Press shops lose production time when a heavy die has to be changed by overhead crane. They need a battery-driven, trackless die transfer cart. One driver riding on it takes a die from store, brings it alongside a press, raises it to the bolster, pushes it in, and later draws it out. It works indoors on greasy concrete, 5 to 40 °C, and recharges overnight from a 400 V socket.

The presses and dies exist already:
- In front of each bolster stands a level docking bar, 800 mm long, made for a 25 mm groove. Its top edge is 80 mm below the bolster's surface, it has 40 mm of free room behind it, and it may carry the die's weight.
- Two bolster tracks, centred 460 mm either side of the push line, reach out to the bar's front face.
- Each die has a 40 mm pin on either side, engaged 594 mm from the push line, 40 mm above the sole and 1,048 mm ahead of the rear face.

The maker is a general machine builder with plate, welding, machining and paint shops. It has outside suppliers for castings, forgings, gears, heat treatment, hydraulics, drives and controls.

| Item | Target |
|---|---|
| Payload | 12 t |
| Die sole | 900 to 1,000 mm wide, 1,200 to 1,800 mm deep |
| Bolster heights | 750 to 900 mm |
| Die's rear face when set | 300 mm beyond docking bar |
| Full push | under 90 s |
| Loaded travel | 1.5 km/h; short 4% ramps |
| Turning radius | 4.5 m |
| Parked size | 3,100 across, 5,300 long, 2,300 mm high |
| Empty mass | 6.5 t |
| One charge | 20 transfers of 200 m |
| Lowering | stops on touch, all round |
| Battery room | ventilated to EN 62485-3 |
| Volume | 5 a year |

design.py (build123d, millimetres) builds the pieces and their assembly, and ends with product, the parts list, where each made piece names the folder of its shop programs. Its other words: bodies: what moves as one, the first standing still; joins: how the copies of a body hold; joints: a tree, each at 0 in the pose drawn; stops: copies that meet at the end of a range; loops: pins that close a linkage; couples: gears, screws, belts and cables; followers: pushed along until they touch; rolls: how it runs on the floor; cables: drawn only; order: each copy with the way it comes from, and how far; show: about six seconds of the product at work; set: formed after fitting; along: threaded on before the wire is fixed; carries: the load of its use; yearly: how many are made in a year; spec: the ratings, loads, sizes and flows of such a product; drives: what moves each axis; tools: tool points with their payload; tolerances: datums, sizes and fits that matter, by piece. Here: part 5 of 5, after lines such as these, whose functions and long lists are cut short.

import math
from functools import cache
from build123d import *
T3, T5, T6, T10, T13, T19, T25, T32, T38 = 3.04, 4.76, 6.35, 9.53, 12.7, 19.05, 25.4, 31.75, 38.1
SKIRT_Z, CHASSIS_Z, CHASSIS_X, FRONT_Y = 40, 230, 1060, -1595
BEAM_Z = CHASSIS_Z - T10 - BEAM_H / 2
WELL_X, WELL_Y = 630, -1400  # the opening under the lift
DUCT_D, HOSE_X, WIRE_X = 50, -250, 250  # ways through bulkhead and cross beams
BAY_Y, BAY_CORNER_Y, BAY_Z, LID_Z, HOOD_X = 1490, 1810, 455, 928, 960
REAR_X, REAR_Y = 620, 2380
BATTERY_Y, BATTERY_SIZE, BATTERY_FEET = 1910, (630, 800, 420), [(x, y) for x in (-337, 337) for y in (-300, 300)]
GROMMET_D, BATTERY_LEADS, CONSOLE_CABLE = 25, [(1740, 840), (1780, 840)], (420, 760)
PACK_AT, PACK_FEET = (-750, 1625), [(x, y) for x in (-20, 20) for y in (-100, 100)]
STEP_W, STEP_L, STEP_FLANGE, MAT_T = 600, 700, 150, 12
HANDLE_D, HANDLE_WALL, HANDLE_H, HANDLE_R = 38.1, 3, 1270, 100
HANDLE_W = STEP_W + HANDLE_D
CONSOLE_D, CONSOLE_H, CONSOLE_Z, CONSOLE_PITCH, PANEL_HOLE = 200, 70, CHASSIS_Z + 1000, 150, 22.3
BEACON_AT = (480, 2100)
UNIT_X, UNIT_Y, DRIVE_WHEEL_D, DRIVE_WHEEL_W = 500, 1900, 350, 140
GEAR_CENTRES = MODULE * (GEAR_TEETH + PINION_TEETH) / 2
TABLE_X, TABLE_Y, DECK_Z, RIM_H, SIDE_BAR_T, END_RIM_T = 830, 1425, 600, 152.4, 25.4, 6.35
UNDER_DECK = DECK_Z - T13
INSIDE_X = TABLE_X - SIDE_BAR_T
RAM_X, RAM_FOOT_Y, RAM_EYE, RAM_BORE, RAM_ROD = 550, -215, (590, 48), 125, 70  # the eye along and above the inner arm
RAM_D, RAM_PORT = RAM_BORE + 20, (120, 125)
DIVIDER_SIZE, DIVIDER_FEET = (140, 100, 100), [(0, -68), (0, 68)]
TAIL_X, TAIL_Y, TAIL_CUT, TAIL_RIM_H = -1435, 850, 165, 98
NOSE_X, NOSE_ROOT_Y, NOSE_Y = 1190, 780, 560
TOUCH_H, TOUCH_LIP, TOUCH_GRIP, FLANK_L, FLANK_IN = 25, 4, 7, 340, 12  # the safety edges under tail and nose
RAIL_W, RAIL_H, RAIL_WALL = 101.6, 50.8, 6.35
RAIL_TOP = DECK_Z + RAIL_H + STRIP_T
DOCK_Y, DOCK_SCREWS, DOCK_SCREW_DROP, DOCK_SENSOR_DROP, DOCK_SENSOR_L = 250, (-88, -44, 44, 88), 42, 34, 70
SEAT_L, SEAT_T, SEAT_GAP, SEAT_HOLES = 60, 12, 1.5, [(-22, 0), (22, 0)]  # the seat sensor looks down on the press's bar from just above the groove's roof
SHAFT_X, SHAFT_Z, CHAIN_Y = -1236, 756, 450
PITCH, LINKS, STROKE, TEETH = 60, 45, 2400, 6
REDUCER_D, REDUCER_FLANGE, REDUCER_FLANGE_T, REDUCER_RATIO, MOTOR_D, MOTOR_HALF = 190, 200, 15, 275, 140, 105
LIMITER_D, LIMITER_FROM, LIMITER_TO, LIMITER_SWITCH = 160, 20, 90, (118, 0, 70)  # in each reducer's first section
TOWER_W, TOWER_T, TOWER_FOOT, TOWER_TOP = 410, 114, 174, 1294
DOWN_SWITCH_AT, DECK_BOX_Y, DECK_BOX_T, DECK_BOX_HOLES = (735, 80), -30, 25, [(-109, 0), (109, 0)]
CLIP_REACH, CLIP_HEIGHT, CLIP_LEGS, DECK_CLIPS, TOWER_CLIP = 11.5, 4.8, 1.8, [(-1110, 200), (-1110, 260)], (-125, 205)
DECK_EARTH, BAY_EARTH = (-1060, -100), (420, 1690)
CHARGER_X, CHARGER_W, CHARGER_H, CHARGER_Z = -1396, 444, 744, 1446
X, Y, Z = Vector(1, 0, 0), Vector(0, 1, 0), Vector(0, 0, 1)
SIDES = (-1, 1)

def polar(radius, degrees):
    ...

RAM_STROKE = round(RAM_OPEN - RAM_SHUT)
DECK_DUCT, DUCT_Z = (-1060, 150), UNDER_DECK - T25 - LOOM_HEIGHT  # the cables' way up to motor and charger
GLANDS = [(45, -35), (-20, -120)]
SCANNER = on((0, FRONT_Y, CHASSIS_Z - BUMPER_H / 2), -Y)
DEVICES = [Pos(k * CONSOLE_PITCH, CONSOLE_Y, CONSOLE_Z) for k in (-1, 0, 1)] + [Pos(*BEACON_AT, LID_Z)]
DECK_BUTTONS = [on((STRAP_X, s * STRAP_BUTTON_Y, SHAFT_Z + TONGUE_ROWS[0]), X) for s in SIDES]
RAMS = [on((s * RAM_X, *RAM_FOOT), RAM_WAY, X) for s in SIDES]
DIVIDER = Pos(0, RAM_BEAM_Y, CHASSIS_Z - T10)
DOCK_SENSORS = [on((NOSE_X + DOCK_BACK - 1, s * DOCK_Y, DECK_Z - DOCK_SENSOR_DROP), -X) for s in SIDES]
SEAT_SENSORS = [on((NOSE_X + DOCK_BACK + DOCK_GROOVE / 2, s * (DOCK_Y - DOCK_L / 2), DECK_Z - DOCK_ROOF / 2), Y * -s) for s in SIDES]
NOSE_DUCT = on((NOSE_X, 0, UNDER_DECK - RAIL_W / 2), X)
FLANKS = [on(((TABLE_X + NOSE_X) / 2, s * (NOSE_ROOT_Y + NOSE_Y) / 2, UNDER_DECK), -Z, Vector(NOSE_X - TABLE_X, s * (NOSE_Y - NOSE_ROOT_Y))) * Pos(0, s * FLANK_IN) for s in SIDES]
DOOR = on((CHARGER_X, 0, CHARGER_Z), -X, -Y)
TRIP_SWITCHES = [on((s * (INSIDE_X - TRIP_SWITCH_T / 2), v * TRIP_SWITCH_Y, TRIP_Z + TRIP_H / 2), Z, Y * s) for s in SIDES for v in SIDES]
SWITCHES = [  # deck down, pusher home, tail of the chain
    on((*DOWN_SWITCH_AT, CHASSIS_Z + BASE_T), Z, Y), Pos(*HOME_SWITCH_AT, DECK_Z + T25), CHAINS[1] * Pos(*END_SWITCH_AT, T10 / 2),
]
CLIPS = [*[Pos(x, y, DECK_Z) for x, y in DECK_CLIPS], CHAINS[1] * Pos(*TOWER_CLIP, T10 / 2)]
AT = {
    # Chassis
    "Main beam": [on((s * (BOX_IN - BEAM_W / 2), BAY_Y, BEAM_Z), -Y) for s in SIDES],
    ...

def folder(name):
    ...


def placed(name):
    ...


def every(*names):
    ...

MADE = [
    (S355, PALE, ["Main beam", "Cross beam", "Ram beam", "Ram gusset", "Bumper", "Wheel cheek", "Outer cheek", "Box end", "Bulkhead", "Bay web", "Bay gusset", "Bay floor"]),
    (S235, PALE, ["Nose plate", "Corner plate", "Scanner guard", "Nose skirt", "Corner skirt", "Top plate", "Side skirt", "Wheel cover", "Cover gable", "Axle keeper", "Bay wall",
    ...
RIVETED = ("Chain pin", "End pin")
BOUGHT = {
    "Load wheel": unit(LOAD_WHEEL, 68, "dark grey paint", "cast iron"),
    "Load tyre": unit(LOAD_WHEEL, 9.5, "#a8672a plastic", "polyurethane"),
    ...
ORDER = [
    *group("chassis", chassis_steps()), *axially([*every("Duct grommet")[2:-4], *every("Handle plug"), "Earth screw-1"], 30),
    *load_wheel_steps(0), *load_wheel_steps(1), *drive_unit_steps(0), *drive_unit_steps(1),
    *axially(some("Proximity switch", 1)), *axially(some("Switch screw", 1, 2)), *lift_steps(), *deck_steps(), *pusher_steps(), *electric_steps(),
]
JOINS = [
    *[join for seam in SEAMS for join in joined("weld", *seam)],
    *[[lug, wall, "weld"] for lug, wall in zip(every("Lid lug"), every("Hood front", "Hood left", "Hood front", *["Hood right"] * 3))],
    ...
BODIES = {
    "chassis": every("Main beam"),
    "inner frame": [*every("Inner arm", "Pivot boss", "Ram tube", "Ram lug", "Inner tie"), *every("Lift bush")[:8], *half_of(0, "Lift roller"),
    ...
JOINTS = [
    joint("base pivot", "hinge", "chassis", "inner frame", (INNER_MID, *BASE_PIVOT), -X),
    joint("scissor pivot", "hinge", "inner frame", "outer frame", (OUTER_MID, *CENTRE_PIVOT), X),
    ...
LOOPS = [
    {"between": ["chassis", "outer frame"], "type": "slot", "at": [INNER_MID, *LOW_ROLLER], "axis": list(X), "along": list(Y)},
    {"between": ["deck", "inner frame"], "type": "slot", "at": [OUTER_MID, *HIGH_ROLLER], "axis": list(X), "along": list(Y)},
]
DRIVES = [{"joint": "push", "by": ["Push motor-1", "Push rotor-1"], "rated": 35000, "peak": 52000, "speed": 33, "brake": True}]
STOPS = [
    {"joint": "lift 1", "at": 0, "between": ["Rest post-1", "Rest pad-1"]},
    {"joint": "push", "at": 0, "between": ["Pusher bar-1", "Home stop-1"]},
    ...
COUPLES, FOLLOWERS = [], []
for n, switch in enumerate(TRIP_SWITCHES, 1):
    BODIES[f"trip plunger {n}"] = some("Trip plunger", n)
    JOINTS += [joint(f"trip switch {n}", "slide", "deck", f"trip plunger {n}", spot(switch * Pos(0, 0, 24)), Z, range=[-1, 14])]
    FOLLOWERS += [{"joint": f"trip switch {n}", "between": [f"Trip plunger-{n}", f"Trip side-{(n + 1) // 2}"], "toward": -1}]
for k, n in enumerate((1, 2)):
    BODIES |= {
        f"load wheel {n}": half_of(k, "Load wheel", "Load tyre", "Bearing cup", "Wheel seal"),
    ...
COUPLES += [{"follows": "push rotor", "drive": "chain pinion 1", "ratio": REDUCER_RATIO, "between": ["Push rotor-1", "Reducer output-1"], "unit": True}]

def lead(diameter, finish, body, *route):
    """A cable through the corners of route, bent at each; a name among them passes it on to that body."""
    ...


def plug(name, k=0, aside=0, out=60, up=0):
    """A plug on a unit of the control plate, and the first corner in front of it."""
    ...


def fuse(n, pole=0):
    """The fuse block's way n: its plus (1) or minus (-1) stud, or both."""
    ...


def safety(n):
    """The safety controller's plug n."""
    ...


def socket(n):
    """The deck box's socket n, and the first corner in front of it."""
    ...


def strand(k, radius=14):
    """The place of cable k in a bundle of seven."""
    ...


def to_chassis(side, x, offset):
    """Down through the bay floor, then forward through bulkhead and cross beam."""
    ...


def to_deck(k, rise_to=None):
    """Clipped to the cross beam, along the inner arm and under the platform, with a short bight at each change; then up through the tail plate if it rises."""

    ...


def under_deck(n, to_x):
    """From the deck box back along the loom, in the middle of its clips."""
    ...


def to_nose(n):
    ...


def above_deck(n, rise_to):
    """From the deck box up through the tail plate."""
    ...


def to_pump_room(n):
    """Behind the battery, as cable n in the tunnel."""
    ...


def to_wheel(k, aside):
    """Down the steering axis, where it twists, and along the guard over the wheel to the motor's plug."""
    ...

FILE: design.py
def to_driver(n):
    """Through the hood's rear wall to the handle's leg."""
    u, v = polar(4.3, 90 * n + 45)
    x, z = CONSOLE_CABLE[0] + u, CONSOLE_CABLE[1] + v
    return [(610 + u, 1800, z), (610 + u, 2150, z), (x, 2280, z), (x, REAR_Y + HANDLE_D + 12 + u, z), (HANDLE_W / 2 + v, REAR_Y + HANDLE_D + 12 + u, z)]


def over_tower(x, drop_to):
    """Hung over the far tower."""
    top = SHAFT_Z + TOWER_TOP + 9
    return [(x, 300, 1880), (x, 350, top + 10), (x, CHAIN_Y, top), (x, 545, top + 10), (x, 545, drop_to)]


BLACK, RED, GREY, EARTH = "black rubber", "#6e1f2a rubber", "grey rubber", "#8fa82a rubber"
POLES = ((1, RED), (-1, BLACK))
MAINS_GLAND, DC_GLAND = ((DOOR * Pos(x, -CHARGER_H / 2 - 24, z)).position for x, z in GLANDS)
CHARGER_FOOT, MOTOR_BOX_X = CHARGER_Z - CHARGER_H / 2, SHAFT_X + MOTOR_D / 2 + 25
DUCT_X, DUCT_Y = DECK_DUCT
IN_CLIP = [(clip * Pos(0, 0, CLIP_HEIGHT)).position for clip in CLIPS]
RAM_PORTS = [[(ram * Pos(0, RAM_PORT[0] + out, RAM_PORT[1])).position for out in (95, 0)] for ram in RAMS]
RAM_PLUGS = [[(ram * Pos(0, RAM_PORT[0] + out, RAM_PORT[1] + 65)).position for out in (50, -4)] for ram in RAMS]

# Supply rails
#   400 V, 8 A: hall socket, mains lead with its earth core, charger; only while parked. Earth leads bond the charger to deck and chassis.
#   48 V, 250 A at most: battery, 50 mm2 leads, main fuse, two contactors in series, then a branch fuse for each of the five controllers.
#   48 V ahead of the contactors: charger, 60 A on 16 mm2 with an 80 A fuse; converter, 1.5 mm2 with a 10 A fuse.
#   24 V, 10 A: converter to the safety controller, which feeds coils, console, scanner, deck box and sensors.
# Loads; each motor controller has a 100 A fuse, and single 16 mm2 leads in and out
#   Traction motors, 78 A rated: motor controllers 1 and 2, which limit them to 130 A; brake and encoder on a cable to the same controller.
#   Push motor, 37 A at 35 kN: motor controller 3, which limits it to 55 A, or 52 kN; brake and encoder on a cable to the same controller.
#   Pump, 85 A: motor controller 4. Steering motors, 11 A rated, 17 A peak, with brakes and encoders: steering controller, 6 mm2 and 35 A, hybrid cables.
#   Safety controller, relay outputs that break both poles: two contactors, raising and lowering valves, two holding valves, beacon and horn.
#   Safety controller, inputs: the contactors' mirror contacts, console, mat, scanner, deck-down sensor, and each ram's stroke and pressure.
#   Deck box, on the safety bus: four trip switches, two dock sensors, two seat sensors, two limiter switches, two stop buttons, pusher home, chain tail, the charger's interlock,
#   and the safety edges of tail and nose. The limiter switches share a socket through a Y-plug, and so do pusher home and chain tail.
# Interlocks
#   Any stop button drops both contactors and all valves; brakes and valves close by spring. The deck sinks only through two open valves in series.
#   A trip switch or a safety edge stops the lowering. The holding valves shut each ram off at rest, and trim it if the two strokes differ by 1 mm.
#   No trip bar runs under the tail: the deck halts 120 above its posts, the horn sounds for 3 s, and it creeps on only while the joystick is held anew.
#   The joystick raises or lowers the deck only with the pusher home.
#   Docking: once a dock sensor sees the press's bar the deck creeps down, and it stops when the rams' pressure has fallen by 2 bar, with about 3 kN on the docking bars.
#   The pusher starts only then, with the key at "die change", both dock sensors on and both seat sensors under 0.3 of gap; 1 of gap stops it.
#   A torque limiter lets go at 28 kN on its chain, and its switch stops the pusher, which then only creeps back until the limiter has latched.
#   As the die leaves and the arms spring up, 0.3 of gap at a seat sensor pulses the lowering valves until the bars are seated again.
#   Travel and steering need the key at "travel", the pusher home, all dock and seat sensors clear, the mat pressed, the scanner's field free and the charger unplugged;
#   with the deck raised, or backward, the cart only creeps.
# Plugs on the bought units and the ties along the looms are left out
CABLES = [
    # Supply
    *[lead(14, colour, "chassis", *fuse(0, pole), (680, y, 730), (680, y, z), (BATTERY_SIZE[0] / 2, y, z)) for (pole, colour), (y, z) in zip(POLES, BATTERY_LEADS)],
    lead(14, RED, "chassis", *fuse(1, -1), *plug("Main contactor", 0, -25, 90)[::-1]),
    lead(14, RED, "chassis", *plug("Main contactor", 0, 0), *plug("Main contactor", 1, 0)[::-1]),
    lead(14, RED, "chassis", *plug("Main contactor", 1, 25), *fuse(2, 1)[::-1]),
    lead(12, BLACK, "chassis", *fuse(3), *plug("Steering controller", 0, -40, 110)[::-1]),
    *[lead(10, colour, "chassis", *fuse(4 + k, pole), *plug("Motor controller", k, 6 * pole - 33, 110)[::-1]) for k in range(4) for pole, colour in POLES],
    lead(7, BLACK, "chassis", *fuse(8), *plug("Converter", 0, 40, 80)[::-1]),
    *[lead(10, colour, "chassis", *fuse(9, pole), *to_deck(k, 870), (DUCT_X + 8 * pole, 560, 870), *over_tower(8 * pole - 1254, 1050)[::-1], (8 * pole - 1254, 300, 925),
           (DC_GLAND.X + 8 * pole, DC_GLAND.Y, 925), DC_GLAND + X * 8 * pole) for k, (pole, colour) in enumerate(POLES)],
    lead(13, BLACK, "deck", MAINS_GLAND, MAINS_GLAND - Z * 55, (-1465, 110, 930), (-1475, 290, 660), (-1475, 390, 590), (-1475, 480, 640), (-1455, 500, 790), (-1400, 535, 930),
         *over_tower(-1135, 1300)[::-1], (-1135, 300, 1300)),
    lead(5, EARTH, "deck", *[(-1200, DECK_EARTH[1], CHARGER_FOOT - drop) for drop in (0, 100)], (*DECK_EARTH, 850), (*DECK_EARTH, DECK_Z + 6)),
    lead(5, EARTH, "chassis", (*BAY_EARTH, BAY_Z + 6), (*BAY_EARTH, 560), (BAY_EARTH[0], 1730, 640), *to_deck(2, 680), (*DECK_EARTH, 680), (*DECK_EARTH, DECK_Z + 6)),
    lead(6, GREY, "chassis", *plug("Converter", out=100), *safety(21)[::-1]),
    # Motors
    *[lead(size, BLACK, "chassis", *plug("Motor controller", k, 11 * n - 10, 110), *([] if k else to_pump_room(n)), *to_wheel(k, 11 * n - 11))
      for k in (0, 1) for n, size in enumerate((10, 10, 7))],
    *[lead(size, BLACK, "chassis", *plug("Motor controller", 2, 11 * n - 10, 130), *to_deck(3 + n, SHAFT_Z), (DUCT_X, 18 * n, SHAFT_Z), (MOTOR_BOX_X, 18 * n, SHAFT_Z))
      for n, size in enumerate((10, 10, 7))],
    *[lead(10, BLACK, "chassis", *plug("Motor controller", 3, 11 * n - 10, 130), *to_pump_room(4 + n), *[(-580 - 20 * n, PACK_AT[1], z) for z in (710, BAY_Z + 190)]) for n in (0, 1)],
    lead(10, BLACK, "chassis", *plug("Steering controller", 0, 0, 110), *to_pump_room(3), *[(x - UNIT_X - GEAR_CENTRES, UNIT_Y, 690) for x in (125, 50)]),
    lead(10, BLACK, "chassis", *plug("Steering controller", 0, 25, 110), *[(UNIT_X + GEAR_CENTRES - x, UNIT_Y, 645) for x in (150, 50)]),
    # CAN bus
    lead(5, GREY, "chassis", *safety(0), *plug("Steering controller", 0, 45, 80)[::-1]),
    *[lead(5, GREY, "chassis", *safety(2 * k + 1), *plug("Motor controller", k, 38, 70)[::-1]) for k in range(4)],
    lead(8, GREY, "chassis", *safety(2), *to_deck(6), (DUCT_X, socket(15)[1].Y, socket(15)[1].Z), socket(15)[0]),
    # Coils
    *[lead(6, GREY, "chassis", *safety(4 + 2 * k), *plug("Main contactor", k, -25 * SIDES[k], 60)[::-1]) for k in (0, 1)],
    *[lead(5, GREY, "chassis", *safety(8 + n), *to_pump_room(6 + n), (-600, 1750, 780), *[(PACK_AT[0], PACK_AT[1] - 50 + 10 * n, z) for z in (780, BAY_Z + 260)]) for n in (0, 1)],
    *[lead(6, GREY, "chassis", *safety(10 + k), *to_chassis(1, WIRE_X, strand(2 * k, 5)), (WIRE_X, 100, BEAM_Z), (WIRE_X, 80, 350), (s * RAM_X, -80, 400), f"ram barrel {k + 1}", *RAM_PLUGS[k])
      for k, s in enumerate(SIDES)],
    lead(5, GREY, "chassis", *safety(12), (630, 1800, 620), (630, 2000, 620), (*BEACON_AT, 700), (*BEACON_AT, LID_Z - 45)),
    # Inputs on the chassis
    *[lead(6, GREY, "chassis", *safety(13 + n), *to_driver(n), (*to_driver(n)[-1][:2], CONSOLE_Z - 110), *[(DEVICES[n] * Pos(0, 0, z)).position for z in (-110, -45)]) for n in range(3)],
    lead(5, GREY, "chassis", *safety(16), *to_driver(3), (*to_driver(3)[-1][:2], CHASSIS_Z + MAT_T / 2), (STEP_W / 2 - 20, to_driver(3)[-1][1], CHASSIS_Z + MAT_T / 2)),
    lead(5, GREY, "chassis", *safety(17), *to_chassis(1, WIRE_X, strand(4, 5)), (WIRE_X, 110, BEAM_Z), (500, DOWN_SWITCH_AT[1], 255), (DOWN_SWITCH_AT[0] - 30, DOWN_SWITCH_AT[1], 255)),
    lead(6, GREY, "chassis", *safety(18), *to_chassis(1, WIRE_X, strand(6, 5)), (WIRE_X, WELL_Y, BEAM_Z), (0, WELL_Y, SCANNER.position.Z), SCANNER.position),
    # Inputs on the deck
    lead(5, GREY, "deck", *above_deck(0, 650), IN_CLIP[0] + (0, -50, 45), IN_CLIP[0] - Y * 50, IN_CLIP[1] + Y * 40, IN_CLIP[1] + (110, 40, 0),
         *[(SWITCHES[1] * Pos(x, 0, 15)).position for x in (-60, -20)]),
    lead(5, GREY, "deck", *socket(0), *above_deck(1, 820)[2:], (-1105, 300, 915), (-1325, 409, 915), (-1355, 411, 928), IN_CLIP[2] - Z * 18, IN_CLIP[2] + Z * 25),
    lead(5, GREY, "deck", *above_deck(2, 880), *[(-1200, DUCT_Y, CHARGER_FOOT - drop) for drop in (100, 0)]),
    *[lead(5, GREY, "deck", *above_deck(3 + k, 890), *[button.position + corner for corner in ((-90, 0, -190), (-90, 0, 0), (-45, 0, 0))]) for k, button in enumerate(DECK_BUTTONS)],
    *[lead(5, GREY, "deck", *under_deck(5 + k, SIDES[k // 2] * (INSIDE_X - 22)), (switch.position.X, DUCT_Y + SIDES[k % 2] * 150, switch.position.Z + 104),
           *[(switch * Pos(0, 0, z)).position for z in (104, 76)]) for k, switch in enumerate(TRIP_SWITCHES)],
    *[lead(5, GREY, "deck", *to_nose(9 + k), *[(sensor * Pos(0, 0, DOCK_SENSOR_L + out)).position for out in (80, 0)]) for k, sensor in enumerate(DOCK_SENSORS)],
    *[lead(4, GREY, "deck", *to_nose(11 + k), *[(NOSE_DUCT * Pos(5 * SIDES[k], 0, z)).position for z in (-100, 16)],
           *[(sensor * Pos(x, 0, SEAT_T + out)).position for x, out in ((-22, 70), (0, 35), (0, 0))]) for k, sensor in enumerate(SEAT_SENSORS)],
    *[lead(5, GREY, "deck", *socket(13), *above_deck(13 + k, 700)[2:], *[(reducer * Pos(LIMITER_SWITCH)).position + corner for corner in ((40, 0, -56), (40, 0, 0), (0, 0, 0))])
      for k, reducer in enumerate(AT["Reducer"])],
    lead(5, GREY, "deck", *socket(1), (TAIL_X + T6 + TOUCH_LIP, socket(1)[1].Y, UNDER_DECK - TAIL_RIM_H - TOUCH_H / 2)),
    lead(5, GREY, "deck", *to_nose(14), *[(NOSE_X - T19 - out, -DUCT_Y, UNDER_DECK - RAIL_W - TOUCH_H / 2) for out in (60, 0)]),
    *[lead(5, GREY, "deck", *[(NOSE_X - T19 - out, s * (NOSE_Y - 30), UNDER_DECK - RAIL_W - TOUCH_H / 2) for out in (0, 50)],
           *[(flank * Pos(FLANK_L / 2 - 50, s * (T19 / 2 + out), TOUCH_H / 2)).position for out in (40, 0)]) for flank, s in zip(FLANKS, SIDES)],
    # Pressure hoses: power pack to flow divider, and on to each ram
    lead(14, BLACK, "chassis", *[(PACK_AT[0], PACK_AT[1] + 50, z) for z in (BAY_Z + 200, 750)], *to_chassis(-1, HOSE_X, (0, 0, 0))[1:],
         (HOSE_X, 350, BEAM_Z), *[(DIVIDER * Pos(-45, DIVIDER_SIZE[1] / 2 + out, 50)).position for out in (150, 0)]),
    *[lead(14, BLACK, "chassis", *[(DIVIDER * Pos(s * x, 0, 50)).position for x in (DIVIDER_SIZE[0] / 2, 320)], (s * RAM_X, 20, 350), f"ram barrel {k + 1}", *RAM_PORTS[k])
      for k, s in enumerate(SIDES)],
]

if __name__ == "__main__":
    assembly = Compound(children=[
        *placed("Main beam"),  # Main beam
        *placed("Cross beam"),  # Cross beam
        *placed("Ram beam"),  # Ram beam
        *placed("Ram gusset"),  # Ram gusset
        *placed("Bumper"),  # Bumper
        *placed("Scanner guard"),  # Scanner guard
        *placed("Scanner"),  # Scanner
        *placed("Scanner screw"),  # Scanner screw
        *placed("Nose plate"),  # Nose plate
        *placed("Corner plate"),  # Corner plate
        *placed("Nose skirt"),  # Nose skirt
        *placed("Corner skirt"),  # Corner skirt
        *placed("Top plate"),  # Top plate
        *placed("Side skirt"),  # Side skirt
        *placed("Wheel cheek"),  # Wheel cheek
        *placed("Outer cheek"),  # Outer cheek
        *placed("Box end"),  # Box end
        *placed("Wheel cover"),  # Wheel cover
        *placed("Cover gable"),  # Cover gable
        *placed("Load axle"),  # Load axle
        *placed("Axle keeper"),  # Axle keeper
        *placed("Keeper screw"),  # Keeper screw
        *placed("Setting screw"),  # Setting screw
        *placed("Load wheel"),  # Load wheel
        *placed("Load tyre"),  # Load tyre
        *placed("Bearing cone"),  # Bearing cone
        *placed("Bearing cup"),  # Bearing cup
        *placed("Wheel seal"),  # Wheel seal
        *placed("Wheel spacer"),  # Wheel spacer
        *placed("Bulkhead"),  # Bulkhead
        *placed("Bay wall"),  # Bay wall
        *placed("Hatch cover"),  # Hatch cover
        *placed("Hatch screw"),  # Hatch screw
        *placed("Bay web"),  # Bay web
        *placed("Bay gusset"),  # Bay gusset
        *placed("Bay floor"),  # Bay floor
        *placed("Hood front"),  # Hood front
        *placed("Hood left"),  # Hood left
        *placed("Hood right"),  # Hood right
        *placed("Cable tunnel"),  # Cable tunnel
        *placed("Pump partition"),  # Pump partition
        *placed("Control partition"),  # Control partition
        *placed("Lid"),  # Lid
        *placed("Pump lid"),  # Pump lid
        *placed("Control lid"),  # Control lid
        *placed("Lid lug"),  # Lid lug
        *placed("Lid screw"),  # Lid screw
        *placed("Lid knob"),  # Lid knob
        *placed("Lid handle"),  # Lid handle
        *placed("Handle screw"),  # Handle screw
        *placed("Console"),  # Console
        *placed("Step"),  # Step
        *placed("Presence mat"),  # Presence mat
        *placed("Grab handle"),  # Grab handle
        *placed("Handle plug"),  # Handle plug
        *placed("Back guard"),  # Back guard
        *placed("Stop button"),  # Stop button
        *placed("Joystick"),  # Joystick
        *placed("Key switch"),  # Key switch
        *placed("Beacon"),  # Beacon
        *placed("Panel nut"),  # Panel nut
        *placed("Grommet"),  # Grommet
        *placed("Duct grommet"),  # Duct grommet
        *placed("Cable clip"),  # Cable clip
        *placed("Clip screw"),  # Clip screw
        *placed("Clip pad"),  # Clip pad
        *placed("Loom clip"),  # Loom clip
        *placed("Loom screw"),  # Loom screw
        *placed("Earth screw"),  # Earth screw
        *placed("Battery"),  # Battery
        *placed("Power pack"),  # Power pack
        *placed("Control plate"),  # Control plate
        *placed("Motor controller"),  # Motor controller
        *placed("Steering controller"),  # Steering controller
        *placed("Safety controller"),  # Safety controller
        *placed("Converter"),  # Converter
        *placed("Main contactor"),  # Main contactor
        *placed("Fuse block"),  # Fuse block
        *placed("Control screw"),  # Control screw
        *placed("Floor screw"),  # Floor screw
        *placed("Proximity switch"),  # Proximity switch
        *placed("Switch screw"),  # Switch screw
        *placed("Steering plate"),  # Steering plate
        *placed("Plate screw"),  # Plate screw
        *placed("Slewing outer"),  # Slewing outer
        *placed("Slewing inner"),  # Slewing inner
        *placed("Ring screw"),  # Ring screw
        *placed("Steering gear"),  # Steering gear
        *placed("Gear screw"),  # Gear screw
        *placed("Steering motor"),  # Steering motor
        *placed("Steering shaft"),  # Steering shaft
        *placed("Steering pinion"),  # Steering pinion
        *placed("Pinion key"),  # Pinion key
        *placed("Pinion washer"),  # Pinion washer
        *placed("Pinion screw"),  # Pinion screw
        *placed("Fork leg"),  # Fork leg
        *placed("Cable guard"),  # Cable guard
        *placed("Leg screw"),  # Leg screw
        *placed("Wheel gearbox"),  # Wheel gearbox
        *placed("Wheel hub"),  # Wheel hub
        *placed("Traction motor"),  # Traction motor
        *placed("Traction rotor"),  # Traction rotor
        *placed("Traction brake"),  # Traction brake
        *placed("Traction encoder"),  # Traction encoder
        *placed("Drive wheel"),  # Drive wheel
        *placed("Drive tyre"),  # Drive tyre
        *placed("Wheel screw"),  # Wheel screw
        *placed("Base side"),  # Base side
        *placed("Base end"),  # Base end
        *placed("Rest pad"),  # Rest pad
        *placed("Prop lug"),  # Prop lug
        *placed("Service prop"),  # Service prop
        *placed("Prop screw"),  # Prop screw
        *placed("Rest post"),  # Rest post
        *placed("Rest block"),  # Rest block
        *placed("Base lug"),  # Base lug
        *placed("Pivot lug"),  # Pivot lug
        *placed("Bridge post"),  # Bridge post
        *placed("Bridge shim"),  # Bridge shim
        *placed("Roller bridge"),  # Roller bridge
        *placed("Bridge screw"),  # Bridge screw
        *placed("Inner arm"),  # Inner arm
        *placed("Outer arm"),  # Outer arm
        *placed("Pivot boss"),  # Pivot boss
        *placed("Ram tube"),  # Ram tube
        *placed("Ram lug"),  # Ram lug
        *placed("Inner tie"),  # Inner tie
        *placed("Outer tie"),  # Outer tie
        *placed("Lift roller"),  # Lift roller
        *placed("Lift bush"),  # Lift bush
        *placed("Thrust washer"),  # Thrust washer
        *placed("Short pin"),  # Short pin
        *placed("Centre pin"),  # Centre pin
        *placed("Long pin"),  # Long pin
        *placed("Shim ring"),  # Shim ring
        *placed("Lift circlip"),  # Lift circlip
        *placed("Pin screw"),  # Pin screw
        *placed("Ram barrel"),  # Ram barrel
        *placed("Ram rod"),  # Ram rod
        *placed("Flow divider"),  # Flow divider
        *placed("Divider screw"),  # Divider screw
        *placed("Centre plate"),  # Centre plate
        *placed("Wing plate"),  # Wing plate
        *placed("Tail plate"),  # Tail plate
        *placed("Deck nose"),  # Deck nose
        *placed("Side bar"),  # Side bar
        *placed("End bar"),  # End bar
        *placed("End rim"),  # End rim
        *placed("Tail side"),  # Tail side
        *placed("Tail corner"),  # Tail corner
        *placed("Tail rim"),  # Tail rim
        *placed("Tail rib"),  # Tail rib
        *placed("Nose rib"),  # Nose rib
        *placed("Nose bar"),  # Nose bar
        *placed("Joist"),  # Joist
        *placed("Outer joist"),  # Outer joist
        *placed("Roller track"),  # Roller track
        *placed("Deck keeper"),  # Deck keeper
        *placed("Deck lug"),  # Deck lug
        *placed("Hanger lug"),  # Hanger lug
        *placed("Switch pad"),  # Switch pad
        *placed("Home stop"),  # Home stop
        *placed("Inner rail"),  # Inner rail
        *placed("Outer rail"),  # Outer rail
        *placed("Inner strip"),  # Inner strip
        *placed("Outer strip"),  # Outer strip
        *placed("Strip screw"),  # Strip screw
        *placed("Docking bar"),  # Docking bar
        *placed("Dock screw"),  # Dock screw
        *placed("Dock sensor"),  # Dock sensor
        *placed("Sensor nut"),  # Sensor nut
        *placed("Seat sensor"),  # Seat sensor
        *placed("Seat screw"),  # Seat screw
        *placed("Deck box"),  # Deck box
        *placed("Trip side"),  # Trip side
        *placed("Trip end"),  # Trip end
        *placed("Hanger washer"),  # Hanger washer
        *placed("Trip hanger"),  # Trip hanger
        *placed("Trip switch"),  # Trip switch
        *placed("Trip plunger"),  # Trip plunger
        *placed("Deck screw"),  # Deck screw
        *placed("Tail edge"),  # Tail edge
        *placed("Nose edge"),  # Nose edge
        *placed("Flank edge"),  # Flank edge
        *placed("Housing pad"),  # Housing pad
        *placed("Chain guide"),  # Chain guide
        *placed("Guide tongue"),  # Guide tongue
        *placed("Tower rim"),  # Tower rim
        *placed("Tower standoff"),  # Tower standoff
        *placed("Tower cover"),  # Tower cover
        *placed("Cover screw"),  # Cover screw
        *placed("Rear spacer"),  # Rear spacer
        *placed("Front spacer"),  # Front spacer
        *placed("Housing cheek"),  # Housing cheek
        *placed("Housing dowel"),  # Housing dowel
        *placed("Housing side"),  # Housing side
        *placed("Drive side"),  # Drive side
        *placed("Housing bolt"),  # Housing bolt
        *placed("Housing nut"),  # Housing nut
        *placed("Cheek screw"),  # Cheek screw
        *placed("Foot screw"),  # Foot screw
        *placed("Bearing outer"),  # Bearing outer
        *placed("Bearing inner"),  # Bearing inner
        *placed("Pinion shaft"),  # Pinion shaft
        *placed("Shaft key"),  # Shaft key
        *placed("Reducer"),  # Reducer
        *placed("Reducer output"),  # Reducer output
        *placed("Torque limiter"),  # Torque limiter
        *placed("Reducer screw"),  # Reducer screw
        *placed("Push motor"),  # Push motor
        *placed("Push brake"),  # Push brake
        *placed("Push encoder"),  # Push encoder
        *placed("Push rotor"),  # Push rotor
        *placed("Outer link"),  # Outer link
        *placed("End link"),  # End link
        *placed("Inner link"),  # Inner link
        *placed("Joining pin"),  # Joining pin
        *placed("Chain circlip"),  # Chain circlip
        *placed("Chain pin"),  # Chain pin
        *placed("End pin"),  # End pin
        *placed("Stop block"),  # Stop block
        *placed("Stop dowel"),  # Stop dowel
        *placed("Chain roller"),  # Chain roller
        *placed("Pusher bar"),  # Pusher bar
        *placed("Chain lug"),  # Chain lug
        *placed("Push pad"),  # Push pad
        *placed("Clevis lug"),  # Clevis lug
        *placed("Hook stop"),  # Hook stop
        *placed("Pusher shoe"),  # Pusher shoe
        *placed("Hook block"),  # Hook block
        *placed("Hook rod"),  # Hook rod
        *placed("Rod cap"),  # Rod cap
        *placed("Hook"),  # Hook
        *placed("Hook pin"),  # Hook pin
        *placed("Hook circlip"),  # Hook circlip
        *placed("Cross tie"),  # Cross tie
        *placed("Tie screw"),  # Tie screw
        *placed("Frame post"),  # Frame post
        *placed("Frame screw"),  # Frame screw
        *placed("Frame header"),  # Frame header
        *placed("Frame sill"),  # Frame sill
        *placed("Sill plug"),  # Sill plug
        *placed("Frame hood"),  # Frame hood
        *placed("Frame back"),  # Frame back
        *placed("Frame strap"),  # Frame strap
        *placed("Strap screw"),  # Strap screw
        *placed("Charger"),  # Charger
        *placed("Charger panel"),  # Charger panel
        *placed("Charger display"),  # Charger display
        *placed("Charger meter"),  # Charger meter
        *placed("Charger knob"),  # Charger knob
        *placed("Charger switch"),  # Charger switch
        *placed("Charger hinge"),  # Charger hinge
        *placed("Charger screw"),  # Charger screw
    ])

product = {
    "name": "Die change transfer cart, 12 t",
    "yearly": 5,
    "pieces": {name: {"folder": folder(name), "material": material, "finish": finish, **({"set": True} if name in RIVETED else {})}
               for material, finish, names in MADE for name in names} | BOUGHT,
    "bodies": BODIES,
    "joins": JOINS,
    "joints": JOINTS,
    "stops": STOPS,
    "loops": LOOPS,
    "couples": COUPLES,
    "followers": FOLLOWERS,
    "drives": DRIVES,
    "rolls": {"along": list(Y), "wheels": [[f"{axle} {n}", f"{tyre}-{n}"] for axle, tyre in (("load wheel", "Load tyre"), ("travel", "Drive tyre")) for n in (1, 2)]},
    "tools": [{"on": "Centre plate-1", "at": [0, 0, RAIL_TOP], "payload_kg": 12000}],
    "carries": [{"on": every("Inner strip", "Outer strip"), "newtons": 117700}],
    "tolerances": {"together": [["Housing cheek", "Stop block"]]},  # each block is clamped to its cheek, the dowel holes are reamed through both, and they stay a pair
    "cables": CABLES,
    "order": ORDER,
    "show": [
        {"move": {"steer 1": 30, "steer 2": 30}, "seconds": 0.4},
        {"move": {"steer 1": 0, "steer 2": 0}, "seconds": 0.4},
        {"move": {"roll": -700}, "seconds": 1.2},
        {"move": {"lift 1": RAM_STROKE}, "seconds": 1.2},
        {"move": {"push": STROKE, "hook 1": 12, "hook 2": 12}, "seconds": 1.8},
        {"move": {"hook 1": 0, "hook 2": 0}, "seconds": 0.4},
        {"move": {"push": 0}, "seconds": 1.6},
        {"move": {"lift 1": 0}, "seconds": 1},
    ],
    "spec": {
        "grams": 5200000,
        "volts": 48,
        "loads": [{"on": "Hook-1", "newtons": 17500, "way": list(X)}, {"on": "Step-1", "newtons": 1500, "way": list(-Z)}],
    },
}
